Hand-over note, visit to a university robotics laboratory

The group studies swarms and wants small two-wheeled research robots, about 50 a year. A ceiling camera tracks every robot and a computer steers them by radio. This is a mid-priced product. They buy dozens at a time, so price counts, but they must be able to repair it themselves.

What they need:
- It turns on the spot inside a 200 mm circle, stands no taller than 280 mm and weighs under 1.8 kg. It also carries 100 g of added sensors, with a connection for them.
- It drives at 0.25 m/s or more on dry indoor floors, over 2 mm tile and tape edges and 3 degree changes of slope.
- It carries a flat printed square code of at least 80 mm for the camera, within 1 degree of the driving direction and level while starting and stopping. The robot's own lights must not shine through the code.
- The marker comes off for service and cannot go back turned round. People will lift the robot by it.
- It shows its state in colour to people all round, and a short text message to someone beside it.
- It notices neighbouring robots without the camera.
- It runs two hours on a charge and recharges overnight without being taken apart. It must not drive while plugged in.
- It stops within a second if commands cease.
- It takes the laboratory's existing 3.3 V plug-in radios: two rows of ten pins at 2 mm pitch, rows 22 mm apart.

The maker is a small instrument firm with a general machine shop and an assembly bench. Its usual outside suppliers do castings, mouldings, electronics, sheet work, printed parts, springs, finishing and catalogue components.

## Design

**What the floor and the camera ask**

1. **Load cases.** I budget 1.56 kg, or 1.66 kg with the added sensors, which is 16.3 N. For careless set-downs I take a 50 N horizontal knock at the centre of a castor ball, about three times the weight. I estimate the centre of mass 79 mm high and 2.2 mm ahead of the axle.

**Staying level on an uneven floor**

2. **Three firm contacts and one sprung.** The two tyres and a fixed front ball set the marker's plane. A sprung rear ball stops the robot tipping back.
   - With a front ball alone, leaving out the rear castor's 46 g or so moves the centre of mass to about 4.5 mm ahead. The ball then lifts at 9.81 × 4.5/79 = 0.56 m/s², and a 3 degree climb takes 0.51 of that.
   - With two fixed balls 142 mm apart, a 3 degree valley leaves the tyres hanging 1.9 mm clear.

3. **Spring force.** The rear spring is 30 mm long free and 18 mm fitted, at 0.145 N/mm, so it gives 1.74 N. The weight of plunger and ball brings this to about 1.85 N. The front ball then stays down up to (1.85 × 71 + 15.3 × 2.2)/(1.56 × 79) = 1.34 m/s², or about 1.4 with the sensors on their plate, 39 mm ahead of the axle. Clamped to the rear posts, they would lower this to about 0.9. Steps are ramped at 0.5 m/s² everywhere, because a 3 degree climb takes another 0.5 and the robot cannot sense it. A ramp of 1 m/s² would lift the ball there. The tyres keep about 72% of the weight.

4. **Travel.** The rear ball rises 6 mm and drops 4 mm. A 3 degree valley needs 71 × tan 3° = 3.7 mm. Both balls on 2 mm edges with the tyres between them need 4 mm. A 3 degree crest takes 3.7 mm of the drop, and tyres up on a 2 mm edge take 2 × 2 = 4 mm. With 1.5 mm of drop the ball would hang 2.2 and 2.5 mm clear. At full drop spring, plunger and ball still press with 8 × 0.145 + 0.11 = 1.27 N, and the front ball stays down up to (1.27 × 71 + 15.3 × 2.2)/(1.56 × 79) = 1.0 m/s².

**Driving without gears**

5. **Steppers, direct.** A small geared motor is lighter and draws less, but it needs an encoder, and 1 degree of gear play is 0.65 mm at the tyre. A NEMA 17 stepper with the wheel on its shaft has no gear play. Sixteen microsteps give 0.07 mm of travel. The price is 440 g for the pair, which the mass limit allows, and current at standstill.

6. **Torque.** At 0.8 A rms each motor gives 0.08 N m running and 0.13 N m peak.
   - Accelerating 1.66 kg at 0.5 m/s² takes 1.66 × 0.5 × 0.037/2 = 0.015 N m each, and a 3 degree climb as much again.
   - Lifting 74 mm tyres over a 2 mm edge takes 11.6 × 0.037 × 0.32/2 = 0.07 N m each, before ball friction. That is near the running figure and well inside the peak.

7. **Wheel and bearings.** Each wheel puts 5.8 N on the shaft, 18 mm outside the motor flange, against 28 N allowed, so the motor's own bearings carry it. A brass hub stops on the shaft's end, which sets the 144 mm track. An acetal rim holds a bought rubber tyre stretched into its channel.

**One sheet, four rods**

8. **Chassis.** A 2 mm 5052 deck has two cheeks folded down for the motors, so one laser-cut blank holds both motor patterns. Separate brackets would add joints between the two wheels' axes.

9. **Bracing the castors.** Each castor block hangs 42.5 mm below a deck tongue. With the front tongue alone, a 50 N knock fore and aft gives 50 × 59/16.7 = 177 MPa in 5052 that yields near 195, and the ball moves nearly 3 mm. A 4 mm belly plate therefore ties each block's foot to two posts.

10. **Posts.** Four M4 rods of C45 on a 78 mm square run unbroken from belly plate to the marker's collars. Nuts clamp the deck and set the lower board's level; spacers set the upper board's. Stacked standoffs would put a joint at every level in the path that lifts the robot.

**A marker that people will use as a handle**

11. **Height.** A marker close above the boards would hide lights and text. With 88 mm between display and disc, the text can be read from about 50 degrees above the horizontal. The plate for added sensors spans the front posts at 210 mm. From in front it cuts the view of the text only above 52 degrees, and from every side the nearer lights stay in view. Sensors up to 30 mm high fit between it and the disc.

12. **One way round.** The rear posts are 6 mm shorter and their collars 6 mm longer, so a turned marker does not seat. A dog-point screw in each collar enters a groove in the post, so lifting does not rely on friction.

13. **Square code.** Two pins 60 mm apart locate the code card, with 0.1 mm play: 0.1 degree. A black card under it blocks light coming through the white disc.

**Power, boards and wires**

14. **Battery.** A three-cell 3 Ah pack holds 33 Wh. At an estimated 11 W that is three hours. Added sensors at their full 1 W take about 1.1 W from the pack and leave 2.7 hours. It lies on the deck in a tray that two pegs and a strap hold.

15. **Two round boards.**
    - The lower (152 mm) carries supply, charger and motor drivers, and under its front edge a header for added sensors. Its five ways tell it from the motors' four.
    - The upper (146 mm) carries 16 lights, a 16 × 2 display, the radio sockets and eight infrared pairs looking outward.
    - They join through a stacking header. Spacers carry the upper board, so the header takes no load.

16. **Safe states.** A plug in the charge socket turns off the supply to the drives. A resistor holds the motor drivers off until the controller enables them. After 0.3 s without a command, firmware ramps the motors down, which takes up to 0.31/0.5 = 0.62 s, and then holds them at standstill.

17. **Leads.** Four leads from each motor pass the deck's front edge to plugs under the lower board. The battery's three leads rise at the rear. No lead crosses a moving joint. The laboratory makes the sensors' lead, for which a loose plug, not yet in the parts list, comes in the box. It passes the boards' front edge between two infrared pairs and follows a front post up to the plate.

**Making, at 50 a year**

No piece repays a mould or die at this number.
- Chassis: laser, two bends, black anodise. Belly plates: laser, drill, tap, anodise.
- Castor shim and brass clamp rings: laser, the shim then anodised.
- Sensor plate: laser, black anodise.
- Castor blocks: milled 6061, the rear one reamed.
- Hubs (brass), rims (acetal), posts (C45), collars (aluminium hexagon bar): turned.
- Rear plunger: turned acetal, its edge rolled over the ball.
- Battery tray: printed PA12, which allows pegs and walls in one piece.
- Marker disc (PET), cards and foam pad: laser, the disc then countersunk and reamed.
- Rear spring: coiled stainless wire.
- Both circuit boards: four-layer FR4, made and populated outside.
- Bought: motors, tyres, front castor, rear ball, battery, strap, display, radio, connectors, switch, spacers, fasteners.

**Assembly**

1. Screw the castor blocks to the deck.
2. Screw two posts into each belly plate, lock them, run on the nuts that go under the deck, pass the posts up through it, screw plate to block and tighten the deck nuts.
3. Fit the shim and front castor, then the rear spring, plunger and stop screw. The screw's tip clears the waist by only 0.25 mm; if the plunger drags, back the screw out half a turn before the thread lock sets.
4. Fit the motors from below, then hubs, wheels and clamp rings.
5. Set four nuts with a gauge block and lower the drive board.
6. Slide in the battery from the rear, close the strap and plug in.
7. Add spacers, controller board, display and radio, then clamp the sensor plate between nuts on the front posts.
8. Lock the collars, screw down the disc, and stick both cards down over the pins.

Service: back four collar screws out 1.4 turns and the marker lifts off. The sensor plate comes off next, before the display or a board. For the battery, unplug it, open the strap, lift the tray 2 mm and draw it out to the rear.

**Check against the brief**

- Turning circle 200 mm: met, 173 mm over the tyres.
- Height 280 mm: met, 251 mm over the pins.
- Mass 1.8 kg: met, 1.56 kg estimated, or 1.66 kg with the added sensors.
- Sensors, 100 g with connection: met. Without mounting holes they would have to be clamped to the posts or spacers, so a plate with twelve M3 holes at 10 mm pitch carries them on the two front posts, ahead of the axle. The header gives 5 V at up to 0.2 A, and data, clock and interrupt lines at 3.3 V, which run through the stacking header to the controller on the upper board. Sensors with other signals need an adapter.
- Speed 0.25 m/s: met, 0.31 m/s at 480 deg/s.
- Edges 2 mm, slopes 3 degrees: rise met, 6 mm where 4 mm is needed. The drop is 4 mm where 4 mm is needed, which leaves nothing for tolerance, so the plunger's waist must reach higher. With less drop the rear ball would hang clear on an edge or a crest, and the robot could rock back. Driving over both is to be tested.
- Code 80 mm: met. The 102 mm card leaves nearly 90 mm clear of the pin holes.
- Within 1 degree: pins give 0.1, collar bores 0.1 and deck holes about 0.3; post lean and the cheeks' squareness to be tested.
- Level while starting and stopping: met by calculation, on the flat and on a 3 degree climb. Ramp and climb take 0.5 + 0.5 = 1.0 m/s², and the front ball stays down up to 1.34, or about 1.4 with the sensors on their plate. On the rear posts they would leave only 0.9, so they belong on the plate.
- No light through the code: to be tested. A camera more than about 3 degrees off the vertical still sees the lights directly past the disc's edge; if that spoils the reading, the lights must be dimmed or shaded from above, as even a 200 mm disc would hide them only up to about 16 degrees.
- Removable, one way only: met, as a half turn leaves two collars 6.5 mm above their posts, and a quarter turn leaves one. Lifting by the marker: met, 3 MPa in the groove and 5 MPa in the collar screw's dog if one post takes everything.
- Colour all round: met, 16 lights 22.5 degrees apart. Text: met from in front, up to about 50 degrees above the horizontal; someone standing must crouch or step back about 1.2 m, and the laboratory has yet to say if that will do.
- Neighbours: to be tested. The sensors look out at board height and miss low obstacles.
- Two hours: not shown. The estimate gives three hours, or 2.7 with added sensors at full load, but motor windings at 4 × 0.8² × 2.4 = 6.1 W and lights at 5 W use up its 11 W. Two hours allow 33/2 = 16.5 W; the full load must be added up.
- Overnight charge and no driving when plugged in: to be measured on the first board. Charging without taking the robot apart isn't shown: the socket isn't in the model yet and needs a place within reach.
- Stop within a second: 0.3 s set and 0.62 s of ramp make 0.92 s, to be tested.
- Radio fit: met, two rows of ten at 2 mm pitch, 22 mm apart. The supply gives 0.2 A at 3.3 V; what the radios draw is to be asked.
- Repair by the laboratory: met for boards, battery, motors and wheels, which screws, nuts, plugs and a strap hold.
- Price: not costed; parts and labour must be priced before release.

Trade-offs I accept: there are no wheel encoders, so slip shows only to the camera. There is no stop button, only the main switch. The rear plunger's 5.5 mm waist is the weakest point in a knock, at about 57 MPa under 50 N with the plunger fully down. A 5 mm waist would see 75 MPa, and acetal yields near 65. The plunger is cheap and one screw releases it, but these sums leave out the waist's sharp corners, so the knock stays open: the corners need a radius, and their stress must be worked out.

design.py (build123d, millimetres) builds the pieces and their assembly, and ends with product, the parts list, where each made piece names the folder of its shop programs. Its other words: bodies: what moves as one, the first standing still; joins: how the copies of a body hold; joints: a tree, each at 0 in the pose drawn; holds_by: the pair that keeps a setting, or hand, or load; lifted: off the floor for this move; stops: copies that meet at the end of a range; rolls: how it runs on the floor; springs: their two ends; cables: drawn only; order: each copy with the way it comes from, and how far; show: about six seconds of the product at work; set: formed after fitting; slack: loose by nature, but captive; along: threaded on before the wire is fixed; in_place: wound, tied or threaded where it sits; yearly: how many are made in a year; spec: the ratings, loads, sizes and flows of such a product; drives: what moves each axis; tools: tool points with their payload. Part 1 of 2:

FILE: design.py
"""Two-wheeled swarm research robot with a light ring and a marker disc. It drives toward -y."""
import math

from build123d import *


# Threads: major diameter and clearance hole
M2, M2_CLEAR = 2, 2.2
M3, M3_CLEAR = 3, 3.4
M4, M4_CLEAR = 4, 4.5
PITCH = {M2: 0.4, M3: 0.5, M4: 0.7}
EDGE = 0.3  # broken edge
LEAD = 0.5  # lead-in chamfer

# Stepper motor, NEMA 17
MOTOR_SIDE = 42.3
MOTOR_L = 34
MOTOR_CORNER = 4.5
MOTOR_FRONT, MOTOR_REAR = 8, 9  # end caps
MOTOR_HOLES, MOTOR_TAP = 31, 4.5
MOTOR_PILOT, MOTOR_PILOT_H = 22, 2
MOTOR_EXIT = 28.5  # the leads leave this far behind the flange
SHAFT_D, SHAFT_L = 5, 20  # the short shaft, whose flat begins between cheek and tyre
FLAT_R, FLAT_L = 2, 15

# Wheel
TYRE_D, TYRE_W = 74, 18
TRACK = 144
RIM_D, RIM_W = 52, 14
RIM_SEAT_D, RIM_LIP = 48, 1.5  # channel for the tyre's bead
TYRE_STRETCH = 0.8  # the bead is this much smaller than its seat
RIM_POCKET_D, RIM_POCKET, RIM_POCKET_R = 43, 8.5, 1
RIM_WEB = 2.5
DISH_FLOOR_D, DISH_MOUTH_D = 34, 47
HUB_D, HUB_L = 22, 8
HUB_NECK_D, HUB_NECK_L = 12, 8
HUB_BORE = SHAFT_D + 0.02  # reamed, a push fit on the NEMA 17 shaft
HUB_DRILL, HUB_UNREAMED, HUB_VENT = 4.8, 0.5, 3  # the bore's floor stops on the shaft's end, and so sets the track
SHAFT_CHAMFER = 0.6
PILOT_D, PILOT_L, PILOT_PLAY = 10, 4.5, 0.08
HUB_PCD, HUB_SCREWS = 16, 4
SET_SCREW_L, SET_SCREW_X = 4, 61  # in the open between cheek and tyre
RING_D, RING_T, RING_BORE = 24, 1, 10.3

# Chassis
CHASSIS_W, CHASSIS_L = 112, 92
CHASSIS_T, BEND_R = 2, 2
DECK_TOP = 66
CHEEK_STRAIGHT, CHEEK_FOOT, CHEEK_BELOW_AXLE = 12, 44, 22
PILOT_HOLE = MOTOR_PILOT + 0.4  # clears the NEMA 17 boss, as cut and anodised
INSIDE_R, OUTSIDE_R = 6, 2
BELLY_W, BELLY_BAR, BELLY_T = 94, 16, 4

# Posts
POST_SQUARE = 78
NUT_AF, NUT_H, NUT_FLANGE, NUT_FLANGE_T = 7, 4.6, 10, 0.8
SPACER_D, SPACER_BORE, SPACER_L = 8, 4.3, 25
ROD_CHAMFER = 0.4
GROOVE_D, GROOVE_W = 2.6, 2.2  # in each post's end, for the collar screw's dog
COLLAR_AF, COLLAR_L, COLLAR_CHAMFER = 10, 11, 1
COLLAR_BORE, COLLAR_ON_ROD, COLLAR_SCREW_Z = 4.2, 5.5, 3
KEY_STEP = 6  # the rear collars are this much longer and their posts shorter, so the marker seats one way only
DOG_SCREW_L, DOG_D, DOG_L = 4, 2, 1  # ISO 4028 M3

# Plate for added sensors, on the front posts
SENSOR_PLATE_Z, SENSOR_PLATE_W, SENSOR_PLATE_T = 210, 20, 2  # at this height it hides no text up to 50 degrees above the horizontal
SENSOR_PLATE_HOLES = (10, 6, 2)  # pitch, columns, rows

# Castors
BLOCK_W, BLOCK_T = 25, 12
BLOCK_Y = 71  # the rear block stands as far behind the axle
BLOCK_SCREWS = 16
BLOCK_TAP, FOOT_TAP = 7, 9
FOOT_SCREWS, FOOT_SCREW_L = 7, 12  # they clamp belly plate and block, metal on metal
BALL_D, CUP_D, CUP_FLANGE, CUP_LIP = 12, 15, 2, 2.5
CASTOR_H, CASTOR_SCREWS, CASTOR_HOLE = 15, 19, 2.6
SHIM_T, SHIM_WINDOW = 2.5, 6.3  # the window clears the foot screws' heads

# Sprung rear castor. It presses the floor with 1.85 N: the front ball stays down up to 1.34 m/s2, and the tyres keep 72% of the weight.
REAR_BLOCK_W, REAR_FOOT_SCREWS = 30, 23
RISE, DROOP = 6, 4  # with the tyres up on a 2 mm edge the ball drops 4 mm
GUIDE_D, GUIDE_PLAY, PLUNGER_TOP = 8, 0.1, 46
WAIST_D, STOP_SCREW_Z = 5.5, 36.5  # a screw's tip in the waist keeps the plunger in
SOCKET_D, SOCKET_BORE, SOCKET_POINT = 15.5, 12.2, 118
SOCKET_MOUTH, SOCKET_RIM, SOCKET_LIP = 11.2, 12.6, 1.5  # rolled in over the ball
PLUNGER_NECK_D, PLUNGER_NECK_L, PLUNGER_HOLE = 11, 1.5, 12
SPRING_D, SPRING_WIRE, SPRING_COILS, SPRING_FREE = 7.3, 0.5, 12, 30  # 0.145 N/mm

# Battery
PACK_W, PACK_H, PACK_R = 40, 32, 4
PACK_L = 105
PACK_FRONT = -63
SLEEVE_T = 0.4
SLEEVE_OPENING = (30, 23, 8)  # width, height, corner radius
PAD_W, PAD_L, PAD_T = 36, 100, 1
TRAY_FLOOR, TRAY_SIDE, TRAY_END, TRAY_PLAY = 1.5, 1.5, 2.5, 0.4
TRAY_H, TRAY_LIP_H, TRAY_STRAP_GAP = 8, 5.5, 20
PEG_D, PEG_L, PEG_HOLE, PEG_Y = 6, 1.8, 6.4, (-36, 28)
STRAP_W, STRAP_T, STRAP_Y = 16, 1.2, -10
STRAP_SLOT = (3, 19)

# Boards
BOARD_T = 1.6
DRIVE_D, DRIVE_TOP = 152, 108
CONTROL_D = 146
BOARD_HOLE = 4.3
LIGHTS, LIGHT_R = 16, 68
SENSORS, SENSOR_R, SENSOR_APART = 8, 65, 16  # infrared pairs under the controller board's rim, one straight ahead
TRIMMER_X, TRIMMER_Y = 55, -35
TRIMMER_HOLE = 4  # lets a screwdriver through the controller board
AUX_AT, CONTRAST_AT, IDENTITY_AT = (6, -68), (44, -22), (21, 41)
AUX_WAYS = 5  # header for added sensors: 5 V, ground, data, clock, interrupt
MOTOR_PLUG_X, MOTOR_PLUG_Y = 29, -59
BATTERY_PLUG_AT, BATTERY_WAYS = (-29, 59), 3  # minus, thermistor, plus
SWITCH_AT = (0, 66)
STACK_AT, STACK_PINS, STACK_H = (0, 16), 8, 16  # two rows; the spacers carry the board, not the header

# Wire-to-board connector, 3.96 mm pitch with friction lock
KK_PITCH, KK_PIN, KK_HOLE = 3.96, 1.14, 1.7
KK_BASE, KK_DEPTH, KK_PIN_OUT, KK_TAIL = 3.2, 10, 11, 3.4
KK_PLUG_H, KK_PLUG_DEPTH = 17, 7
KK_LOCK_H, KK_LOCK_T, KK_BARB = 6, 1, 0.5
LEAD_D, BATTERY_LEAD_D = 1.2, 1.8

# Pin headers and sockets, 2.54 mm pitch
PIN_PITCH, PIN_SIDE, PIN_HOLE, PIN_TAIL = 2.54, 0.64, 1, 3
SOCKET_H, BAR_H, PIN_IN = 8.5, 2.5, 6
CONTACT_GRIP = 0.04

# Slide switch
SWITCH_BODY = (12.7, 6.9, 8)
SWITCH_LEVER = (4, 3, 4)
SWITCH_TRAVEL, SWITCH_PITCH, SWITCH_HOLE = 4, 4.7, 1.6

# Character display 1602
LCD_AT = (-3, -16)
LCD_BOARD = (80, 36)
LCD_HOLES, LCD_HOLE = (75, 31), 2.5
LCD_BEZEL = (71.3, 24.3, 9.5)  # the tall frame of the type with a thick backlight
LCD_WINDOW = (64.5, 16)
LCD_FRAME_T, LCD_PLAY = 0.5, 0.15
LCD_LAMP, LCD_LAMP_TIP = (4, 20, 7), 12  # the backlight's white end, at the right of the frame
LCD_PINS, LCD_ROW = 16, (-12.95, 15.5)  # middle of the pin row
STANDOFF_AF, STANDOFF_L = 4, 12

# Radio module, XBee socket
RADIO_AT = (-7.5, 46)
RADIO_BOARD, RADIO_NOSE = (27.6, 24.4, 0.8), 6
RADIO_PINS, RADIO_PITCH, RADIO_ROWS = 10, 2, 22
RADIO_PIN, RADIO_HOLE = 0.5, 0.8
RADIO_SOCKET_H, RADIO_BAR_H, RADIO_PIN_IN = 6.4, 2, 3.5
RADIO_SHIFT = 2.5  # the pin rows lie this far behind the board's middle

# Marker
DISC_D, DISC_T, DISC_TOP = 148, 4, 250
SINK_D = 9.2  # countersink for ISO 10642 M4
MASK_D, TAG_SIDE, CARD_T = 147, 102, 0.3
TAG_PIN_D, TAG_PIN_L, TAG_PIN_SEAT = 2, 5, 1.98  # ISO 2338, pressed into the disc's reamed holes
TAG_PINS_APART, TAG_PINS_Y, TAG_PIN_HOLE, TAG_PIN_SLOT = 60, 46, 2.1, 3.1  # in the tag's rear margin

# Sizes that follow
AXLE_Z = TYRE_D / 2
DECK_UNDER = DECK_TOP - CHASSIS_T
MOTOR_X = CHASSIS_W / 2 - CHASSIS_T
RIM_X = (TRACK - RIM_W) / 2
HUB_X = RIM_X + RIM_POCKET - HUB_L
HUB_FLOOR = MOTOR_X + SHAFT_L - HUB_X
RING_X = RIM_X + RIM_POCKET + RIM_WEB
BELLY_UNDER = CASTOR_H + SHIM_T
BELLY_TOP = BELLY_UNDER + BELLY_T
BLOCK_H = DECK_UNDER - BELLY_TOP
BALL_Z = BALL_D / 2
SPRING_L = DECK_UNDER - PLUNGER_TOP
PACK_Y = PACK_FRONT + PACK_L / 2
PACK_Z = DECK_TOP + TRAY_FLOOR + PAD_T + PACK_H / 2
STRAP_X = (PACK_W + STRAP_T) / 2
DRIVE_UNDER = DRIVE_TOP - BOARD_T
CONTROL_UNDER = DRIVE_TOP + SPACER_L
CONTROL_TOP = CONTROL_UNDER + BOARD_T
LCD_TOP = CONTROL_TOP + STANDOFF_L + BOARD_T
LCD_SOCKET_AT = (LCD_AT[0] + LCD_ROW[0], LCD_AT[1] + LCD_ROW[1])
RADIO_SOCKETS = [(RADIO_AT[0] + RADIO_SHIFT, RADIO_AT[1] + side * RADIO_ROWS / 2) for side in (-1, 1)]
MOTOR_PLUGS = [(side * MOTOR_PLUG_X, MOTOR_PLUG_Y) for side in (1, -1)]
TRIMMERS = [(side * TRIMMER_X, TRIMMER_Y) for side in (1, -1)]
DISC_UNDER = DISC_TOP - DISC_T
COLLAR_CORNERS = COLLAR_AF / math.cos(math.radians(30))
COLLAR_Z = DISC_UNDER - COLLAR_L
ROD_TOP = COLLAR_Z + COLLAR_ON_ROD
ROD_L = ROD_TOP - BELLY_UNDER
GROOVE_FROM_END = COLLAR_ON_ROD - COLLAR_SCREW_Z

UP = (Align.CENTER, Align.CENTER, Align.MIN)
DOWN = (Align.CENTER, Align.CENTER, Align.MAX)


def grid(dx, dy, nx=2, ny=2, at=(0, 0)):
    """Points of a pattern centred on a place."""
    return [(at[0] + (i - (nx - 1) / 2) * dx, at[1] + (j - (ny - 1) / 2) * dy) for j in range(ny) for i in range(nx)]


def row(count, pitch, at=(0, 0)):
    return grid(pitch, 0, count, 1, at)


POSTS = grid(POST_SQUARE, POST_SQUARE)
FRONT_POSTS, REAR_POSTS = POSTS[:2], POSTS[2:]
LCD_POSTS = grid(*LCD_HOLES, at=LCD_AT)
HUB_HOLES = [(HUB_PCD / 2 * math.cos(a), HUB_PCD / 2 * math.sin(a)) for a in (math.radians(45 + 360 * k / HUB_SCREWS) for k in range(HUB_SCREWS))]
BLOCK_HOLES = grid(BLOCK_SCREWS, 2 * BLOCK_Y)
BELLY_POSTS = row(2, POST_SQUARE)
BELLY_BLOCK = (0, POST_SQUARE / 2 - BLOCK_Y)
BELLY_HOLES = [(CASTOR_HOLE, row(2, CASTOR_SCREWS, BELLY_BLOCK)), (M3_CLEAR, row(2, FOOT_SCREWS, BELLY_BLOCK))]
REAR_BELLY_HOLES = [(PLUNGER_HOLE, [BELLY_BLOCK]), (M3_CLEAR, row(2, REAR_FOOT_SCREWS, BELLY_BLOCK))]
PEGS = [(0, y) for y in PEG_Y]
TAG_PINS = row(2, TAG_PINS_APART, (0, TAG_PINS_Y))
STRAP_SLOTS = row(2, 2 * STRAP_X, (0, STRAP_Y))


def tap_drill_depth(thread, tapped):
    return tapped + 4 * PITCH[thread]


# ---------------------------------------------------------------- made pieces

def make_chassis():
    """Deck with two castor tongues, and two cheeks folded down for the motors. The deck's underside is z = 0."""
    flat = MOTOR_X - BEND_R
    axle = AXLE_Z - DECK_UNDER
    with BuildPart() as chassis:
        with BuildSketch() as deck:
            Rectangle(2 * flat, CHASSIS_L)
            Rectangle(BLOCK_W, BLOCK_Y + BLOCK_T / 2, align=(Align.CENTER, Align.MAX))
            Rectangle(REAR_BLOCK_W, BLOCK_Y + BLOCK_T / 2, align=(Align.CENTER, Align.MIN))
            fillet([v for v in deck.vertices() if abs(v.X) < BLOCK_W and abs(v.Y) < BLOCK_Y], INSIDE_R)
            fillet([v for v in deck.vertices() if abs(v.Y) > BLOCK_Y], OUTSIDE_R)
            with Locations(*POSTS):
                Circle(M4_CLEAR / 2, mode=Mode.SUBTRACT)
            with Locations(*BLOCK_HOLES):
                Circle(M3_CLEAR / 2, mode=Mode.SUBTRACT)
            with Locations(*PEGS):
                Circle(PEG_HOLE / 2, mode=Mode.SUBTRACT)
            with Locations(*STRAP_SLOTS):
                SlotOverall(STRAP_SLOT[1] + STRAP_SLOT[0], STRAP_SLOT[0], rotation=90, mode=Mode.SUBTRACT)
        extrude(amount=CHASSIS_T)
        with BuildSketch(Plane.XZ):  # bend
            with Locations((flat, -BEND_R)):
                Circle(BEND_R + CHASSIS_T)
                Circle(BEND_R, mode=Mode.SUBTRACT)
                Rectangle(BEND_R + CHASSIS_T, BEND_R + CHASSIS_T, align=Align.MIN, mode=Mode.INTERSECT)
        bend = extrude(amount=CHASSIS_L / 2, both=True)
        with BuildSketch(Plane.YZ.offset(MOTOR_X)) as side:
            half = [(CHASSIS_L / 2, -BEND_R), (CHASSIS_L / 2, -CHEEK_STRAIGHT), (CHEEK_FOOT / 2, axle - CHEEK_BELOW_AXLE)]
            Polygon(*[(-y, z) for y, z in half], *half[::-1], align=None)
            fillet(side.vertices().group_by(Axis.Y)[0], INSIDE_R)
            with Locations((0, axle)):
                Circle(PILOT_HOLE / 2, mode=Mode.SUBTRACT)
                with GridLocations(MOTOR_HOLES, MOTOR_HOLES, 2, 2):
                    Circle(M3_CLEAR / 2, mode=Mode.SUBTRACT)
        cheek = extrude(amount=CHASSIS_T)
        mirror([bend, cheek], Plane.YZ)
    return chassis.part


def belly_plate(width, holes):
    """Braces a castor block's foot to two posts, which lie on y = 0. The motors drop out between the two plates."""
    stem = BLOCK_Y + BLOCK_T / 2 - POST_SQUARE / 2
    with BuildPart() as plate:
        with BuildSketch() as outline:
            SlotOverall(BELLY_W, BELLY_BAR)
            Rectangle(width, stem, align=(Align.CENTER, Align.MAX))
            fillet([v for v in outline.vertices() if abs(v.X) < width and -BELLY_BAR < v.Y < 0], INSIDE_R)
            fillet(outline.vertices().group_by(Axis.Y)[0], OUTSIDE_R)
            with Locations(BELLY_BLOCK):  # a rim round the widest hole
                Circle(max(d for d, _ in holes) / 2 + BELLY_T)
        extrude(amount=BELLY_T)
        for d, places in [(M4, BELLY_POSTS), *holes]:
            with Locations(*places):
                Hole(d / 2)
    return plate.part


def make_belly_plate():
    return belly_plate(BLOCK_W, BELLY_HOLES)


def make_rear_belly_plate():
    """The plunger's shoulder meets its underside at the end of the rise."""
    return belly_plate(REAR_BLOCK_W, REAR_BELLY_HOLES)


def make_sensor_plate():
    """Carries added sensors between nuts on the two front posts, which lie on y = 0."""
    pitch, columns, rows = SENSOR_PLATE_HOLES
    with BuildPart() as plate:
        with BuildSketch():
            SlotOverall(BELLY_W, SENSOR_PLATE_W)
            with Locations(*BELLY_POSTS):
                Circle(M4_CLEAR / 2, mode=Mode.SUBTRACT)
            with Locations(*grid(pitch, pitch, columns, rows)):
                Circle(M3_CLEAR / 2, mode=Mode.SUBTRACT)
        extrude(amount=SENSOR_PLATE_T)
    return plate.part


# Tapped pairs in the blocks' ends: thread, distance, depth
BLOCK_TOP_TAPS = [(M3, BLOCK_SCREWS, BLOCK_TAP)]
BLOCK_FOOT_TAPS = [(M2, CASTOR_SCREWS, BLOCK_TAP), (M3, FOOT_SCREWS, FOOT_TAP)]
REAR_FOOT_TAPS = [(M3, REAR_FOOT_SCREWS, FOOT_TAP)]


def castor_block(width, foot_taps):
    with BuildPart() as block:
        Box(width, BLOCK_T, BLOCK_H, align=UP)
        for face, taps in ((Plane.XY.offset(BLOCK_H), BLOCK_TOP_TAPS), (Plane.XY.rotated((180, 0, 0)), foot_taps)):
            for thread, apart, depth in taps:
                with Locations(face), GridLocations(apart, 0, 2, 1):
                    Hole(thread / 2, depth)
                    Hole((thread - PITCH[thread]) / 2, tap_drill_depth(thread, depth))
    return block.part


def make_castor_block():
    return castor_block(BLOCK_W, BLOCK_FOOT_TAPS)


def make_rear_castor_block():
    """Reamed right through for the plunger; the deck closes the bore and seats the spring."""
    with BuildPart() as block:
        add(castor_block(REAR_BLOCK_W, REAR_FOOT_TAPS))
        with Locations(Plane.XY.rotated((180, 0, 0))):
            CounterSinkHole(GUIDE_D / 2, GUIDE_D / 2 + LEAD, counter_sink_angle=90)
        with Locations(Plane((REAR_BLOCK_W / 2, 0, STOP_SCREW_Z - BELLY_TOP), z_dir=(1, 0, 0))):
            Hole(M3 / 2, REAR_BLOCK_W / 2)
    return block.part


# Heights on the plunger, from its ball's centre
PLUNGER_END = PLUNGER_TOP - BALL_Z
PLUNGER_SHOULDER = BELLY_UNDER - RISE - BALL_Z
WAIST_TOP = STOP_SCREW_Z + M3 / 2 + DROOP - BALL_Z
WAIST_BOTTOM = STOP_SCREW_Z - M3 / 2 - RISE - 1 - BALL_Z
SOCKET_APEX = BALL_D / 2 / math.sin(math.radians(SOCKET_POINT / 2))


def castor_plunger(mouth, rim):
    """The ball runs in the drill's cone. mouth, rim: inner and outer diameter of the socket's edge."""
    stem, waist, bore, body = (GUIDE_D - GUIDE_PLAY) / 2, WAIST_D / 2, SOCKET_BORE / 2, SOCKET_D / 2
    with BuildPart() as plunger:
        with BuildSketch(Plane.XZ):
            Polygon((0, SOCKET_APEX), (bore, SOCKET_APEX - bore / math.tan(math.radians(SOCKET_POINT / 2))), (bore, SOCKET_LIP - CUP_LIP), (mouth / 2, -CUP_LIP),
                    (rim / 2, -CUP_LIP), (body, 0), (body, PLUNGER_SHOULDER), (PLUNGER_NECK_D / 2, PLUNGER_SHOULDER), (stem, PLUNGER_SHOULDER + PLUNGER_NECK_L),
                    (stem, WAIST_BOTTOM), (waist, WAIST_BOTTOM), (waist, WAIST_TOP), (stem, WAIST_TOP), (stem, PLUNGER_END), (0, PLUNGER_END), align=None)
        revolve(axis=Axis.Z)
        chamfer(plunger.edges().filter_by(GeomType.CIRCLE).group_by(Axis.Z)[-1], EDGE)
    return plunger.part


def make_castor_plunger():
    return castor_plunger(SOCKET_MOUTH, SOCKET_RIM)


def make_castor_spring():
    with BuildPart() as spring:
        Cylinder(SPRING_D / 2, SPRING_L, align=UP)
        Hole(SPRING_D / 2 - SPRING_WIRE)
    return spring.part


def make_castor_shim():
    with BuildPart() as shim:
        with BuildSketch():
            RectangleRounded(BLOCK_W, BLOCK_T, OUTSIDE_R)
            SlotCenterToCenter(FOOT_SCREWS, SHIM_WINDOW, mode=Mode.SUBTRACT)
            with GridLocations(CASTOR_SCREWS, 0, 2, 1):
                Circle(CASTOR_HOLE / 2, mode=Mode.SUBTRACT)
        extrude(amount=SHIM_T)
    return shim.part


def make_wheel_hub():
    """Goes on the motor's 5 mm shaft to the bore's floor; the pilot centres the rim, the set screw in the neck bears on the flat. The flange's back is z = 0."""
    with BuildPart() as hub:
        Cylinder(HUB_D / 2, HUB_L, align=UP)
        chamfer(hub.edges(), EDGE)
        with Locations((0, 0, HUB_L)):
            Cylinder((PILOT_D - PILOT_PLAY) / 2, PILOT_L, align=UP)
        chamfer(hub.edges().group_by(Axis.Z)[-1], LEAD)
        Cylinder(HUB_NECK_D / 2, HUB_NECK_L, align=DOWN)
        chamfer(hub.edges().group_by(Axis.Z)[0], EDGE)
        with Locations(Plane((0, 0, -HUB_NECK_L), z_dir=(0, 0, -1))):
            CounterSinkHole(HUB_BORE / 2, HUB_BORE / 2 + LEAD, HUB_NECK_L + HUB_FLOOR - HUB_UNREAMED, counter_sink_angle=90)
            Hole(HUB_DRILL / 2, HUB_NECK_L + HUB_FLOOR)
            Hole(HUB_VENT / 2)
        with Locations(*HUB_HOLES):
            Hole(M3 / 2)
        with Locations(Plane((0, HUB_NECK_D / 2, SET_SCREW_X - HUB_X), z_dir=(0, 1, 0))):
            Hole(M3 / 2, HUB_NECK_D / 2)
    return hub.part


def make_wheel_rim():
    """The inner side is z = 0."""
    lip, seat, bore, pocket, web = RIM_D / 2, RIM_SEAT_D / 2, PILOT_D / 2, RIM_POCKET_D / 2, RIM_POCKET + RIM_WEB
    with BuildPart() as rim:
        with BuildSketch(Plane.XZ) as section:
            Polygon((pocket, 0), (lip, 0), (lip, RIM_LIP), (seat, RIM_LIP), (seat, RIM_W - RIM_LIP), (lip, RIM_W - RIM_LIP), (lip, RIM_W),
                    (DISH_MOUTH_D / 2, RIM_W), (DISH_FLOOR_D / 2, web), (bore, web), (bore, RIM_POCKET), (pocket, RIM_POCKET), align=None)
            corner = lambda r, z: section.vertices().sort_by_distance((r, z, 0))[0]
            chamfer([corner(lip, 0), corner(lip, RIM_W), corner(bore, RIM_POCKET)], LEAD)
            fillet(corner(pocket, RIM_POCKET), RIM_POCKET_R)
        revolve(axis=Axis.Z)
        with Locations(*HUB_HOLES):
            Hole(M3_CLEAR / 2)
    return rim.part


def make_clamp_ring():
    with BuildPart() as ring:
        with BuildSketch():
            Circle(RING_D / 2)
            Circle(RING_BORE / 2, mode=Mode.SUBTRACT)
            with Locations(*HUB_HOLES):
                Circle(M3_CLEAR / 2, mode=Mode.SUBTRACT)
        extrude(amount=RING_T)
    return ring.part


def post(length):
    """Threaded M4 all along, and grooved for the collar screw. Its upper end is z = 0."""
    with BuildPart() as rod:
        Cylinder(M4 / 2, length, align=DOWN)
        chamfer(rod.edges(), ROD_CHAMFER)
        with BuildSketch(Plane.XZ):
            with Locations((GROOVE_D / 2, -GROOVE_FROM_END)):
                Rectangle(M4, GROOVE_W, align=(Align.MIN, Align.CENTER))
        revolve(axis=Axis.Z, mode=Mode.SUBTRACT)
    return rod.part


def make_post():
    return post(ROD_L)


def make_rear_post():
    return post(ROD_L - KEY_STEP)


def disc_collar(length):
    """Stays on the disc and seats on a post's end. Its screw faces outward, and must be backed out 1.4 turns before the marker lifts off."""
    with BuildPart() as collar:
        Cylinder(COLLAR_CORNERS / 2, length, align=UP)
        chamfer(collar.edges(), COLLAR_CHAMFER)
        with BuildSketch():
            RegularPolygon(COLLAR_AF / 2, 6, major_radius=False)
        extrude(amount=length, mode=Mode.INTERSECT)
        with Locations((0, 0, length)):
            Hole(M4 / 2, COLLAR_L - COLLAR_ON_ROD)
            Hole((M4 - PITCH[M4]) / 2)
        with Locations(Plane.XY.rotated((180, 0, 0))):
            CounterSinkHole(COLLAR_BORE / 2, COLLAR_BORE / 2 + LEAD, COLLAR_ON_ROD, counter_sink_angle=90)
        with Locations(Plane((0, COLLAR_AF / 2, COLLAR_SCREW_Z), z_dir=(0, 1, 0))):
            Hole(M3 / 2, COLLAR_AF / 2)
    return collar.part


def make_disc_collar():
    return disc_collar(COLLAR_L)


def make_rear_disc_collar():
    return disc_collar(COLLAR_L + KEY_STEP)


def make_marker_disc():
    with BuildPart() as disc:
        Cylinder(DISC_D / 2, DISC_T, align=UP)
        with Locations(*[(x, y, DISC_T) for x, y in POSTS]):
            CounterSinkHole(M4_CLEAR / 2, SINK_D / 2, counter_sink_angle=90)
        with Locations(*TAG_PINS):
            Hole(TAG_PIN_SEAT / 2)
    return disc.part


def marker_card(outline):
    """A hole and a slot lay the card on the disc's two pins, square to the axle."""
    with BuildPart() as card:
        with BuildSketch():
            add(outline)
            with Locations(TAG_PINS[0]):
                Circle(TAG_PIN_HOLE / 2, mode=Mode.SUBTRACT)
            with Locations(TAG_PINS[1]):
                SlotOverall(TAG_PIN_SLOT, TAG_PIN_HOLE, mode=Mode.SUBTRACT)
        extrude(amount=CARD_T)
    return card.part


def make_glare_mask():
    """Matt card that keeps the ring's light out of the ceiling camera."""
    return marker_card(Circle(MASK_D / 2))


def make_marker_tag():
    """Carries the robot's identity code, which is printed later."""
    return marker_card(Rectangle(TAG_SIDE, TAG_SIDE))


def make_battery_tray():
    """Stops the pack at both ends and both sides. The strap keeps its pegs in the deck; with the strap open it lifts 2 mm and draws out to the rear. The deck's face is z = 0."""
    front, rear, side = PACK_FRONT - TRAY_PLAY, PACK_FRONT + PACK_L + TRAY_PLAY, PACK_W / 2 + TRAY_PLAY
    ahead, behind = (Align.CENTER, Align.MAX, Align.MIN), (Align.CENTER, Align.MIN, Align.MIN)
    with BuildPart() as tray:
        with Locations((0, -CHASSIS_L / 2)):  # side walls and rear wall
            Box(2 * (side + TRAY_SIDE), CHASSIS_L / 2 + rear + TRAY_END, TRAY_H, align=behind)
        fillet(tray.edges().filter_by(Axis.Z).group_by(Axis.Y)[-1], OUTSIDE_R)
        with Locations((0, rear, TRAY_FLOOR)):
            Box(2 * side, rear - front, TRAY_H, align=ahead, mode=Mode.SUBTRACT)
        with Locations((0, STRAP_Y)):
            Box(2 * PACK_W, TRAY_STRAP_GAP, TRAY_H, align=UP, mode=Mode.SUBTRACT)
        with Locations((0, front)):
            Box(PACK_W, rear - front, TRAY_FLOOR, align=behind)
            Box(BLOCK_W, TRAY_END, TRAY_LIP_H, align=ahead)
        with Locations(*PEGS):
            Cylinder(PEG_D / 2, PEG_L, align=DOWN)
        chamfer(tray.edges().group_by(Axis.Z)[0], EDGE)
    return tray.part


def make_battery_pad():
    with BuildPart() as pad:
        with BuildSketch():
            RectangleRounded(PAD_W, PAD_L, OUTSIDE_R)
        extrude(amount=PAD_T)
    return pad.part


def round_board(diameter, holes):
    with BuildPart() as board:
        with BuildSketch():
            Circle(diameter / 2)
            for d, places in [(BOARD_HOLE, POSTS), (PIN_HOLE, grid(PIN_PITCH, PIN_PITCH, STACK_PINS, 2, STACK_AT)), *holes]:
                with Locations(*places):
                    Circle(d / 2, mode=Mode.SUBTRACT)
        extrude(amount=BOARD_T)
    return board.part


def make_drive_board():
    plugs = [pin for at in MOTOR_PLUGS for pin in row(4, KK_PITCH, at)] + row(BATTERY_WAYS, KK_PITCH, BATTERY_PLUG_AT) + row(AUX_WAYS, KK_PITCH, AUX_AT)
    return round_board(DRIVE_D, [(KK_HOLE, plugs), (SWITCH_HOLE, row(3, SWITCH_PITCH, SWITCH_AT))])


def make_controller_board():
    radio = [pin for at in RADIO_SOCKETS for pin in row(RADIO_PINS, RADIO_PITCH, at)]
    return round_board(CONTROL_D, [(M2_CLEAR, LCD_POSTS), (TRIMMER_HOLE, TRIMMERS), (PIN_HOLE, row(LCD_PINS, PIN_PITCH, LCD_SOCKET_AT)), (RADIO_HOLE, radio)])


# ---------------------------------------------------------------- bought units

def motor_slice(top, length):
    with BuildPart() as block:
        with Locations((0, 0, top)):
            Box(MOTOR_SIDE, MOTOR_SIDE, length, align=DOWN)
        chamfer(block.edges().filter_by(Axis.Z), MOTOR_CORNER)
    return block.part


def make_stepper_caps():
    with BuildPart() as caps:
        add(motor_slice(0, MOTOR_FRONT))
        Cylinder(MOTOR_PILOT / 2, MOTOR_PILOT_H, align=UP)
        with Locations((0, 0, MOTOR_PILOT_H)):
            CounterBoreHole(SHAFT_D / 2 + 0.1, 0.9 * SHAFT_D, 0.6, MOTOR_PILOT_H + MOTOR_FRONT - 1)
        with GridLocations(MOTOR_HOLES, MOTOR_HOLES, 2, 2):
            Hole(M3 / 2, MOTOR_TAP)
        add(motor_slice(MOTOR_REAR - MOTOR_L, MOTOR_REAR))
        with Locations((0, -MOTOR_SIDE / 2, -MOTOR_EXIT)):
            Box(4 * LEAD_D + 2, 4, LEAD_D + 1.5, mode=Mode.SUBTRACT)  # the leads leave here
        with Locations((0, 0, -MOTOR_L)), GridLocations(MOTOR_HOLES, MOTOR_HOLES, 2, 2):
            Cylinder(2.8, 1.2, align=UP, mode=Mode.SUBTRACT)  # seats of the case screws
    return caps.part


def make_stepper_stator():
    return motor_slice(-MOTOR_FRONT, MOTOR_L - MOTOR_FRONT - MOTOR_REAR)


def make_stepper_shaft():
    with BuildPart() as shaft:
        with Locations((0, 0, SHAFT_L)):
            Cylinder(SHAFT_D / 2, SHAFT_L + MOTOR_FRONT - 1.2, align=DOWN)
        chamfer(shaft.edges().group_by(Axis.Z)[-1], SHAFT_CHAMFER)
        with Locations((0, FLAT_R, SHAFT_L)):
            Box(SHAFT_D, SHAFT_D, FLAT_L, align=(Align.CENTER, Align.MIN, Align.MAX), mode=Mode.SUBTRACT)
    return shaft.part


def make_tyre():
    """Round crown, with a bead that is stretched into the rim's channel. Its middle plane is z = 0."""
    seat = (RIM_SEAT_D - TYRE_STRETCH) / 2
    with BuildPart() as tyre:
        with BuildSketch(Plane.XZ):
            with Locations(((TYRE_D - TYRE_W) / 2, 0)):
                Circle(TYRE_W / 2)
            with Locations((RIM_D / 2, 0)):
                Rectangle(TYRE_D, TYRE_D, align=(Align.MIN, Align.CENTER), mode=Mode.INTERSECT)
            with Locations((seat, 0)):
                Rectangle(RIM_D / 2 - seat, RIM_W - 2 * RIM_LIP, align=(Align.MIN, Align.CENTER))
        revolve(axis=Axis.Z)
    return tyre.part


def make_castor_cup():
    """The flange seats at z = 0, the ball looks down."""
    centre = BALL_D / 2 - CASTOR_H
    with BuildPart() as cup:
        Cylinder(CUP_D / 2, CUP_LIP - centre, align=DOWN)
        chamfer(cup.edges().group_by(Axis.Z)[0], 1)
        with BuildSketch():
            SlotOverall(BLOCK_W, BLOCK_T)
            with GridLocations(CASTOR_SCREWS, 0, 2, 1):
                Circle(M2_CLEAR / 2, mode=Mode.SUBTRACT)
        extrude(amount=-CUP_FLANGE)
        with Locations((0, 0, centre)):
            Sphere(BALL_D / 2 + 0.1, mode=Mode.SUBTRACT)
    return cup.part


def make_castor_ball():
    with BuildPart() as ball:
        Sphere(BALL_D / 2)
    return ball.part


def make_battery_cells():
    """The front end is y = 0."""
    with BuildPart() as cells:
        with BuildSketch(Plane.XZ.offset(-SLEEVE_T)):
            RectangleRounded(PACK_W - 2 * SLEEVE_T, PACK_H - 2 * SLEEVE_T, PACK_R - SLEEVE_T)
        extrude(amount=2 * SLEEVE_T - PACK_L)
        chamfer(cells.edges().group_by(Axis.Y)[0] + cells.edges().group_by(Axis.Y)[-1], 1)
    return cells.part


def make_battery_sleeve():
    """Shrink sleeve, drawn in round both ends of the cells."""
    with BuildPart() as sleeve:
        with BuildSketch(Plane.XZ):
            RectangleRounded(PACK_W, PACK_H, PACK_R)
        extrude(amount=-PACK_L)
        fillet(sleeve.edges().group_by(Axis.Y)[0] + sleeve.edges().group_by(Axis.Y)[-1], 2)
        add(make_battery_cells(), mode=Mode.SUBTRACT)
        with BuildSketch(Plane.XZ):
            RectangleRounded(*SLEEVE_OPENING)
        extrude(amount=-PACK_L, mode=Mode.SUBTRACT)
    return sleeve.part


def make_battery_strap():
    """Closed round pack, tray and deck; the pack's middle is the origin."""
    below = PAD_T + TRAY_FLOOR + CHASSIS_T
    with BuildPart() as strap:
        with BuildSketch(Plane.XZ) as loop:
            with Locations((0, -below / 2)):
                Rectangle(PACK_W + 2 * STRAP_T, PACK_H + below + 2 * STRAP_T)
            fillet(loop.vertices().group_by(Axis.Y)[-1], PACK_R + STRAP_T)
            fillet(loop.vertices().group_by(Axis.Y)[0], STRAP_T)
            with BuildSketch(mode=Mode.PRIVATE) as inside:
                with Locations((0, -below / 2)):
                    Rectangle(PACK_W, PACK_H + below)
                fillet(inside.vertices().group_by(Axis.Y)[-1], PACK_R)
            add(inside.sketch, mode=Mode.SUBTRACT)
        extrude(amount=STRAP_W / 2, both=True)
    return strap.part


def lock_header(ways):
    """The board's face is z = 0; the lock stands on the +y side."""
    wall = KK_PLUG_DEPTH / 2 + KK_BARB
    with BuildPart() as header:
        Box(ways * KK_PITCH, KK_DEPTH, KK_BASE, align=UP)
        with BuildSketch(Plane.YZ):
            top = KK_BASE + KK_LOCK_H
            Polygon((wall, KK_BASE), (wall + KK_LOCK_T, KK_BASE), (wall + KK_LOCK_T, top), (wall, top), (wall - KK_BARB, top - 1.5), (wall, top - 2), align=None)
        extrude(amount=(ways - 1) * KK_PITCH / 2, both=True)
        with Locations(*[(x, y, -KK_TAIL) for x, y in row(ways, KK_PITCH)]):
            Box(KK_PIN, KK_PIN, KK_TAIL + KK_BASE + KK_PIN_OUT, align=UP)
    return header.part


def lock_plug(ways):
    """Crimp housing, as it sits on its header."""
    face = KK_PLUG_DEPTH / 2
    with BuildPart() as plug:
        with Locations((0, 0, KK_BASE)):
            Box(ways * KK_PITCH, KK_PLUG_DEPTH, KK_PLUG_H, align=UP)
            with Locations(*row(ways, KK_PITCH)):
                Box(KK_PIN, KK_PIN, KK_PIN_OUT + 0.5, align=UP, mode=Mode.SUBTRACT)
        with BuildSketch(Plane.YZ):  # ramp under the header's lock
            ridge = KK_BASE + KK_LOCK_H - 2
            Polygon((face, ridge - 2), (face + KK_BARB, ridge - 0.1), (face, ridge + 0.4), align=None)
        extrude(amount=(ways - 1) * KK_PITCH / 2, both=True)
        with Locations(*[(x, y, KK_BASE + KK_PLUG_H) for x, y in row(ways, KK_PITCH)]):
            Box(2.8, 4, 4, align=DOWN, mode=Mode.SUBTRACT)  # wire entries
        with Locations(*[(x, -face, KK_BASE + KK_PLUG_H / 3) for x, _ in row(ways, KK_PITCH)]):
            Box(1.4, 1.2, 3, mode=Mode.SUBTRACT)  # windows for the contacts' lances
    return plug.part


def make_motor_header():
    return lock_header(4)


def make_motor_plug():
    return lock_plug(4)


def make_battery_header():
    return lock_header(BATTERY_WAYS)


def make_sensor_header():
    return lock_header(AUX_WAYS)


def make_battery_plug():
    return lock_plug(BATTERY_WAYS)


def socket_strip(count, rows, pitch, height, pin, deep):
    with BuildPart() as strip:
        Box(count * pitch, rows * pitch, height, align=UP)
        with GridLocations(pitch, pitch, count, rows):
            Box(pin, pin / 2, PIN_TAIL, align=DOWN)
        with Locations((0, 0, height)), GridLocations(pitch, pitch, count, rows):
            Box(pin - CONTACT_GRIP, pin - CONTACT_GRIP, deep + 0.5, align=DOWN, mode=Mode.SUBTRACT)
    return strip.part


def pin_strip(count, rows, reach):
    """Hangs under a board whose underside is z = 0; the bare pins begin reach below."""
    with BuildPart() as strip:
        with Locations(*{(0, 0, 0), (0, 0, BAR_H - reach)}):
            Box(count * PIN_PITCH, rows * PIN_PITCH, BAR_H, align=DOWN)
        with Locations((0, 0, PIN_TAIL)), GridLocations(PIN_PITCH, PIN_PITCH, count, rows):
            Box(PIN_SIDE, PIN_SIDE, PIN_TAIL + reach + PIN_IN, align=DOWN)
    return strip.part


def make_stack_socket():
    return socket_strip(STACK_PINS, 2, PIN_PITCH, SOCKET_H, PIN_SIDE, PIN_IN)


def make_stack_header():
    return pin_strip(STACK_PINS, 2, STACK_H)


def make_display_socket():
    return socket_strip(LCD_PINS, 1, PIN_PITCH, SOCKET_H, PIN_SIDE, PIN_IN)


def make_display_header():
    return pin_strip(LCD_PINS, 1, BAR_H)


def make_radio_socket():
    return socket_strip(RADIO_PINS, 1, RADIO_PITCH, RADIO_SOCKET_H, RADIO_PIN, RADIO_PIN_IN)


def make_radio_module():
    """The sockets' face is z = 0; the printed aerial lies in the nose, toward -x."""
    with BuildPart() as radio:
        with Locations((0, 0, RADIO_BAR_H)):
            Box(*RADIO_BOARD, align=UP)
        chamfer(radio.edges().filter_by(Axis.Z).group_by(Axis.X)[0], RADIO_NOSE)
        with Locations((RADIO_SHIFT, 0, 0)):
            with GridLocations(0, RADIO_ROWS, 1, 2):
                Box(RADIO_PINS * RADIO_PITCH, RADIO_PITCH, RADIO_BAR_H, align=UP)
            Box(RADIO_PINS * RADIO_PITCH, RADIO_ROWS - 3 * RADIO_PITCH, RADIO_BAR_H, align=UP)  # screening can
        with Locations((RADIO_SHIFT, 0, -RADIO_PIN_IN)), GridLocations(RADIO_PITCH, RADIO_ROWS, RADIO_PINS, 2):
            Box(RADIO_PIN, RADIO_PIN, RADIO_PIN_IN + RADIO_BAR_H + 2, align=UP)
    return radio.part


def make_display_board():
    """The board's upper face is z = 0."""
    with BuildPart() as board:
        Box(*LCD_BOARD, BOARD_T, align=DOWN)
        with GridLocations(*LCD_HOLES, 2, 2):
            Hole(LCD_HOLE / 2)
        with Locations(*row(LCD_PINS, PIN_PITCH, LCD_ROW)):
            Hole(PIN_HOLE / 2)
    return board.part


def make_display_bezel():
    length, width, height = LCD_BEZEL
    with BuildPart() as bezel:
        Box(length, width, height, align=UP)
        fillet(bezel.edges().group_by(Axis.Z)[-1], LCD_FRAME_T)
        Box(length - 2 * LCD_FRAME_T, width - 2 * LCD_FRAME_T, height - LCD_FRAME_T, align=UP, mode=Mode.SUBTRACT)
        with BuildSketch(Plane.XY.offset(height)):
            RectangleRounded(*LCD_WINDOW, 1)
        extrude(amount=-LCD_FRAME_T, mode=Mode.SUBTRACT)
    return bezel.part


def make_display_screen():
    length, width, height = LCD_BEZEL
    with BuildPart() as screen:
        Box(length - 2 * LCD_FRAME_T, width - 2 * LCD_FRAME_T, height - LCD_FRAME_T - LCD_PLAY, align=UP)
    return screen.part


def make_display_backlight():
    length, width, height = LCD_LAMP
    with BuildPart() as lamp:
        with BuildSketch():
            with Locations((LCD_BEZEL[0] / 2, 0)):
                Polygon((0, -width / 2), (length, -LCD_LAMP_TIP / 2), (length, LCD_LAMP_TIP / 2), (0, width / 2), align=None)
        extrude(amount=height)
    return lamp.part


def make_switch_body():
    with BuildPart() as body:
        Box(*SWITCH_BODY, align=UP)
        with Locations((0, 0, SWITCH_BODY[2])):
            Box(SWITCH_LEVER[0] + SWITCH_TRAVEL + 0.1, SWITCH_LEVER[1] + 0.2, 2, align=DOWN, mode=Mode.SUBTRACT)
        with Locations((0, 0, SWITCH_BODY[2] - 2)):
            Box(SWITCH_LEVER[0] + SWITCH_TRAVEL + 2.1, SWITCH_LEVER[1] + 2.2, 1.2, align=UP, mode=Mode.SUBTRACT)  # track of the slider
        with GridLocations(SWITCH_PITCH, 0, 3, 1):
            Box(1.2, 0.4, PIN_TAIL, align=DOWN)
    return body.part


def make_switch_lever():
    with BuildPart() as lever:
        with Locations((-SWITCH_TRAVEL / 2, 0, SWITCH_BODY[2] - 1.95)):
            Box(SWITCH_LEVER[0], SWITCH_LEVER[1], SWITCH_LEVER[2] + 2, align=UP)
            Box(SWITCH_LEVER[0] + 2, SWITCH_LEVER[1] + 2, 1.1, align=UP)
    return lever.part


# ---------------------------------------------------------------- standard fasteners

def make_tag_pin():
    with BuildPart() as pin:
        Cylinder(TAG_PIN_D / 2, TAG_PIN_L, align=UP)
        chamfer(pin.edges(), 0.2)
    return pin.part


def make_flange_nut():
    with BuildPart() as nut:
        with BuildSketch():
            RegularPolygon(NUT_AF / 2, 6, major_radius=False)
        extrude(amount=NUT_H)
        Cone(0.475 * NUT_AF + 1.732 * NUT_H, 0.475 * NUT_AF, NUT_H, align=UP, mode=Mode.INTERSECT)
        Cylinder(NUT_FLANGE / 2, NUT_FLANGE_T, align=UP)
        with Locations((0, 0, NUT_FLANGE_T)):
            Cone(NUT_FLANGE / 2, NUT_AF / 2 - 0.1, 0.7, align=UP)
        Hole(M4 / 2)
    return nut.part


def make_board_spacer():
    with BuildPart() as spacer:
        Cylinder(SPACER_D / 2, SPACER_L, align=UP)
        chamfer(spacer.edges(), 0.2)
        Hole(SPACER_BORE / 2)
    return spacer.part


def make_display_standoff():
    with BuildPart() as standoff:
        with BuildSketch():
            RegularPolygon(STANDOFF_AF / 2, 6, major_radius=False)
        extrude(amount=STANDOFF_L)
        Hole(M2 / 2)
    return standoff.part


def socket_screw(thread, length, head, key, top, deep):
    """head: the head's outline (r, z) from the axis to the shank."""
    with BuildPart() as screw:
        with BuildSketch(Plane.XZ):
            tip = 0.12 * thread
            Polygon((0, -length), (thread / 2 - tip, -length), (thread / 2, tip - length), *head[::-1], align=None)
        revolve(axis=Axis.Z)
        with BuildSketch(Plane.XY.offset(top)):
            RegularPolygon(key / 2, 6, major_radius=False)
        extrude(amount=-deep, mode=Mode.SUBTRACT)
    return screw.part


def button_screw(length):
    """ISO 7380 M3."""
    with BuildPart() as screw:
        with BuildSketch(Plane.XZ):
            with BuildLine():
                Polyline((1.3, 1.65), (0, 1.65), (0, -length), (M3 / 2 - 0.35, -length), (M3 / 2, 0.35 - length), (M3 / 2, 0), (2.85, 0), (2.85, 0.25))
                RadiusArc((2.85, 0.25), (1.3, 1.65), -3)
            make_face()
        revolve(axis=Axis.Z)
        with BuildSketch(Plane.XY.offset(1.65)):
            RegularPolygon(1, 6, major_radius=False)
        extrude(amount=-1.1, mode=Mode.SUBTRACT)
    return screw.part


def make_motor_screw():
    return button_screw(6)


def make_button_screw():
    return button_screw(8)


def make_foot_screw():
    return button_screw(FOOT_SCREW_L)


def small_screw(length):
    """ISO 4762 M2."""
    return socket_screw(M2, length, [(0, 2), (1.75, 2), (1.9, 1.8), (1.9, 0), (M2 / 2, 0)], 1.5, 2, 1.1)


def make_display_screw():
    return small_screw(6)


def make_castor_screw():
    return small_screw(12)


def make_collar_screw():
    """The dog, which bears in the post's groove, ends at z = 0."""
    with BuildPart() as screw:
        with Locations((0, 0, DOG_SCREW_L)):
            Cylinder(M3 / 2, DOG_SCREW_L - DOG_L, align=DOWN)
        chamfer(screw.edges(), EDGE)
        Cylinder(DOG_D / 2, DOG_L, align=UP)
        with BuildSketch(Plane.XY.offset(DOG_SCREW_L)):
            RegularPolygon(0.75, 6, major_radius=False)
        extrude(amount=-1.5, mode=Mode.SUBTRACT)
    return screw.part


def make_disc_screw():
    """ISO 10642 M4 x 8."""
    return socket_screw(M4, 8, [(0, 0), (4.48, 0), (M4 / 2, -2.48)], 2.5, 0, 1.7)


def make_set_screw():
    """ISO 4026 M3 x 4."""
    return socket_screw(M3, SET_SCREW_L, [(0, 0), (M3 / 2, 0)], 1.5, 0, 1.5)

# ---------------------------------------------------------------- assembly

FLIP = Rot(0, 180, 0)
SIDES = [Location((0, 0, AXLE_Z), (0, side * 90, 0)) for side in (1, -1)]  # z runs outward along the axle: left, right
MOTOR_HEADERS = [Pos(x, y, DRIVE_UNDER) * FLIP for x, y in MOTOR_PLUGS]
BATTERY_HEADER = Pos(*BATTERY_PLUG_AT, DRIVE_UNDER) * Rot(180, 0, 0)
AUX_HEADER = Pos(*AUX_AT, DRIVE_UNDER) * Rot(180, 0, 0)
CASTOR_SEAT = BELLY_UNDER - SHIM_T
BALL_CENTRES = [(0, y, BALL_Z) for y in (-BLOCK_Y, BLOCK_Y)]  # front, rear
FOOT_HOLES = row(2, FOOT_SCREWS, (0, -BLOCK_Y)) + row(2, REAR_FOOT_SCREWS, (0, BLOCK_Y))
FRONT_COLLARS = [Pos(x, y, COLLAR_Z) * Rot(0, 0, 180) for x, y in FRONT_POSTS]
REAR_COLLARS = [Pos(x, y, COLLAR_Z - KEY_STEP) for x, y in REAR_POSTS]
DISC_SCREW_Z = DISC_TOP - (SINK_D - 8.96) / 2

if __name__ == "__main__":
    caps, stator, shaft = make_stepper_caps(), make_stepper_stator(), make_stepper_shaft()
    hub, rim, ring, tyre = make_wheel_hub(), make_wheel_rim(), make_clamp_ring(), make_tyre()
    front_post, rear_post, collar, rear_collar = make_post(), make_rear_post(), make_disc_collar(), make_rear_disc_collar()
    nut, spacer, tag_pin = make_flange_nut(), make_board_spacer(), make_tag_pin()
    motor_screw, button, small, sunk, grub = make_motor_screw(), make_button_screw(), make_display_screw(), make_disc_screw(), make_set_screw()
    header, plug, radio_socket, standoff = make_motor_header(), make_motor_plug(), make_radio_socket(), make_display_standoff()
    foot_screw, castor_screw, collar_screw = make_foot_screw(), make_castor_screw(), make_collar_screw()
    metal_seats = [Pos(0, 0, BELLY_TOP), Pos(0, 0, DECK_UNDER) * FLIP, Pos(0, 0, DECK_TOP)]
    plate_seats = [Pos(0, 0, SENSOR_PLATE_Z) * FLIP, Pos(0, 0, SENSOR_PLATE_Z + SENSOR_PLATE_T)]
    board_seats = [Pos(0, 0, DRIVE_UNDER) * FLIP, Pos(0, 0, CONTROL_TOP)]
    assembly = Compound(children=[
        Pos(0, 0, DECK_UNDER) * make_chassis(),  # Chassis-1
        Pos(0, -POST_SQUARE / 2, BELLY_UNDER) * make_belly_plate(),  # Belly plate-1
        Location((0, POST_SQUARE / 2, BELLY_UNDER), (0, 0, 180)) * make_rear_belly_plate(),  # Rear belly plate-1
        *[Pos(x, y, ROD_TOP) * front_post for x, y in FRONT_POSTS],  # Post
        *[Pos(x, y, ROD_TOP - KEY_STEP) * rear_post for x, y in REAR_POSTS],  # Rear post
        *[Pos(x, y) * seat * nut for seats, places in ((metal_seats, POSTS), (plate_seats, FRONT_POSTS)) for seat in seats for x, y in places],  # Serrated nut
        *[Pos(x, y) * seat * nut for seat in board_seats for x, y in POSTS],  # Flange nut
        *[side * Pos(0, 0, MOTOR_X) * caps for side in SIDES],  # Stepper motor caps
        *[side * Pos(0, 0, MOTOR_X) * stator for side in SIDES],  # Stepper motor stator
        *[side * Pos(0, 0, MOTOR_X) * shaft for side in SIDES],  # Stepper motor shaft
        *[side * Pos(x, y, CHASSIS_W / 2) * motor_screw for side in SIDES for x, y in grid(MOTOR_HOLES, MOTOR_HOLES)],  # Motor screw, thread lock
        *[side * Pos(0, 0, HUB_X) * hub for side in SIDES],  # Wheel hub
        *[side * Location((0, FLAT_R + SET_SCREW_L, SET_SCREW_X), (-90, 0, 0)) * grub for side in SIDES],  # Set screw, thread lock
        *[side * Pos(0, 0, RIM_X) * rim for side in SIDES],  # Wheel rim
        *[side * Pos(0, 0, TRACK / 2) * tyre for side in SIDES],  # Tyre
        *[side * Pos(0, 0, RING_X) * ring for side in SIDES],  # Clamp ring
        *[side * Pos(x, y, RING_X + RING_T) * button for side in SIDES for x, y in HUB_HOLES],  # Wheel screw, thread lock
        Pos(0, -BLOCK_Y, BELLY_TOP) * make_castor_block(),  # Castor block-1
        Pos(0, BLOCK_Y, BELLY_TOP) * make_rear_castor_block(),  # Rear castor block-1
        *[Pos(x, y, DECK_TOP) * button for x, y in BLOCK_HOLES],  # Block screw, thread lock
        *[Pos(x, y, BELLY_UNDER) * FLIP * foot_screw for x, y in FOOT_HOLES],  # Foot screw, thread lock
        Pos(0, -BLOCK_Y, CASTOR_SEAT) * make_castor_shim(),  # Castor shim-1
        Pos(0, -BLOCK_Y, CASTOR_SEAT) * make_castor_cup(),  # Castor cup-1
        Pos(*BALL_CENTRES[0]) * make_castor_ball(),  # Castor ball-1
        *[Pos(x, -BLOCK_Y, CASTOR_SEAT - CUP_FLANGE) * FLIP * castor_screw for x, _ in row(2, CASTOR_SCREWS)],  # Castor screw, nylon lock patch
        Pos(*BALL_CENTRES[1]) * make_castor_plunger(),  # Castor plunger-1
        Pos(*BALL_CENTRES[1]) * make_castor_ball(),  # Rear castor ball-1
        Pos(0, BLOCK_Y, PLUNGER_TOP) * make_castor_spring(),  # Castor spring-1
        Location((REAR_BLOCK_W / 2, BLOCK_Y, STOP_SCREW_Z), (0, 90, 0)) * foot_screw,  # Stop screw, thread lock-1
        Pos(0, 0, DECK_TOP) * make_battery_tray(),  # Battery tray-1
        Pos(0, PACK_Y, DECK_TOP + TRAY_FLOOR) * make_battery_pad(),  # Battery pad-1
        Pos(0, PACK_FRONT, PACK_Z) * make_battery_cells(),  # Battery cells-1
        Pos(0, PACK_FRONT, PACK_Z) * make_battery_sleeve(),  # Battery sleeve-1
        Pos(0, STRAP_Y, PACK_Z) * make_battery_strap(),  # Battery strap-1
        Pos(0, 0, DRIVE_UNDER) * make_drive_board(),  # Drive board-1
        *[place * header for place in MOTOR_HEADERS],  # Motor header
        *[place * plug for place in MOTOR_HEADERS],  # Motor plug
        BATTERY_HEADER * make_battery_header(),  # Battery header-1
        BATTERY_HEADER * make_battery_plug(),  # Battery plug-1
        AUX_HEADER * make_sensor_header(),  # Sensor header-1
        Pos(*SWITCH_AT, DRIVE_TOP) * make_switch_body(),  # Main switch body-1
        Pos(*SWITCH_AT, DRIVE_TOP) * make_switch_lever(),  # Main switch lever-1
        Pos(*STACK_AT, DRIVE_TOP) * make_stack_socket(),  # Stack socket-1
        *[Pos(x, y, DRIVE_TOP) * spacer for x, y in POSTS],  # Board spacer
        Pos(0, 0, CONTROL_UNDER) * make_controller_board(),  # Controller board-1
        Pos(*STACK_AT, CONTROL_UNDER) * make_stack_header(),  # Stack header-1
        Pos(*LCD_SOCKET_AT, CONTROL_TOP) * make_display_socket(),  # Display socket-1
        Pos(*LCD_SOCKET_AT, LCD_TOP - BOARD_T) * make_display_header(),  # Display header-1
        *[Pos(x, y, CONTROL_TOP) * standoff for x, y in LCD_POSTS],  # Display standoff
        Pos(*LCD_AT, LCD_TOP) * make_display_board(),  # Display board-1
        Pos(*LCD_AT, LCD_TOP) * make_display_bezel(),  # Display bezel-1
        Pos(*LCD_AT, LCD_TOP) * make_display_screen(),  # Display screen-1
        Pos(*LCD_AT, LCD_TOP) * make_display_backlight(),  # Display backlight-1
        *[Pos(x, y) * seat * small for seat in (Pos(0, 0, CONTROL_UNDER) * FLIP, Pos(0, 0, LCD_TOP)) for x, y in LCD_POSTS],  # Display screw, thread lock
        *[Pos(x, y, CONTROL_TOP) * radio_socket for x, y in RADIO_SOCKETS],  # Radio socket
        Pos(*RADIO_AT, CONTROL_TOP + RADIO_SOCKET_H) * make_radio_module(),  # Radio module-1
        Pos(0, -POST_SQUARE / 2, SENSOR_PLATE_Z) * make_sensor_plate(),  # Sensor plate-1
        *[place * collar for place in FRONT_COLLARS],  # Disc collar
        *[place * rear_collar for place in REAR_COLLARS],  # Rear disc collar
        *[place * Location((0, GROOVE_D / 2, COLLAR_SCREW_Z), (-90, 0, 0)) * collar_screw for place in FRONT_COLLARS + REAR_COLLARS],  # Collar screw, nylon lock patch
        Pos(0, 0, DISC_UNDER) * make_marker_disc(),  # Marker disc-1
        *[Pos(x, y, DISC_SCREW_Z) * sunk for x, y in POSTS],  # Disc screw, thread lock
        *[Pos(x, y, DISC_UNDER) * tag_pin for x, y in TAG_PINS],  # Tag pin
        Pos(0, 0, DISC_TOP) * make_glare_mask(),  # Glare mask-1
        Pos(0, 0, DISC_TOP + CARD_T) * make_marker_tag(),  # Marker tag-1
    ])


# ---------------------------------------------------------------- product

def copies(name, first, last):
    return [f"{name}-{k}" for k in range(first, last + 1)]


def tapped(d, start, end):
    return {"male": False, "d": d, "pitch": PITCH[d], "from": list(start), "to": list(end)}


def post_thread(length):
    return [{**tapped(M4, (0, 0, 0), (0, 0, -length)), "male": True}]


def collar_threads(length):
    return [tapped(M4, (0, 0, length), (0, 0, length - COLLAR_L + COLLAR_ON_ROD)), tapped(M3, (0, COLLAR_AF / 2, COLLAR_SCREW_Z), (0, COLLAR_BORE / 2, COLLAR_SCREW_Z))]


def put(names, way, travel):
    return {"put": [names] if isinstance(names, str) else names, "from": list(way), "travel": travel}


ABOVE, BELOW = (0, 0, 1), (0, 0, -1)
OUTWARD = {1: (1, 0, 0), 2: (-1, 0, 0)}
INWARD = {1: OUTWARD[2], 2: OUTWARD[1]}
PLUG_END = DRIVE_UNDER - KK_BASE - KK_PLUG_H
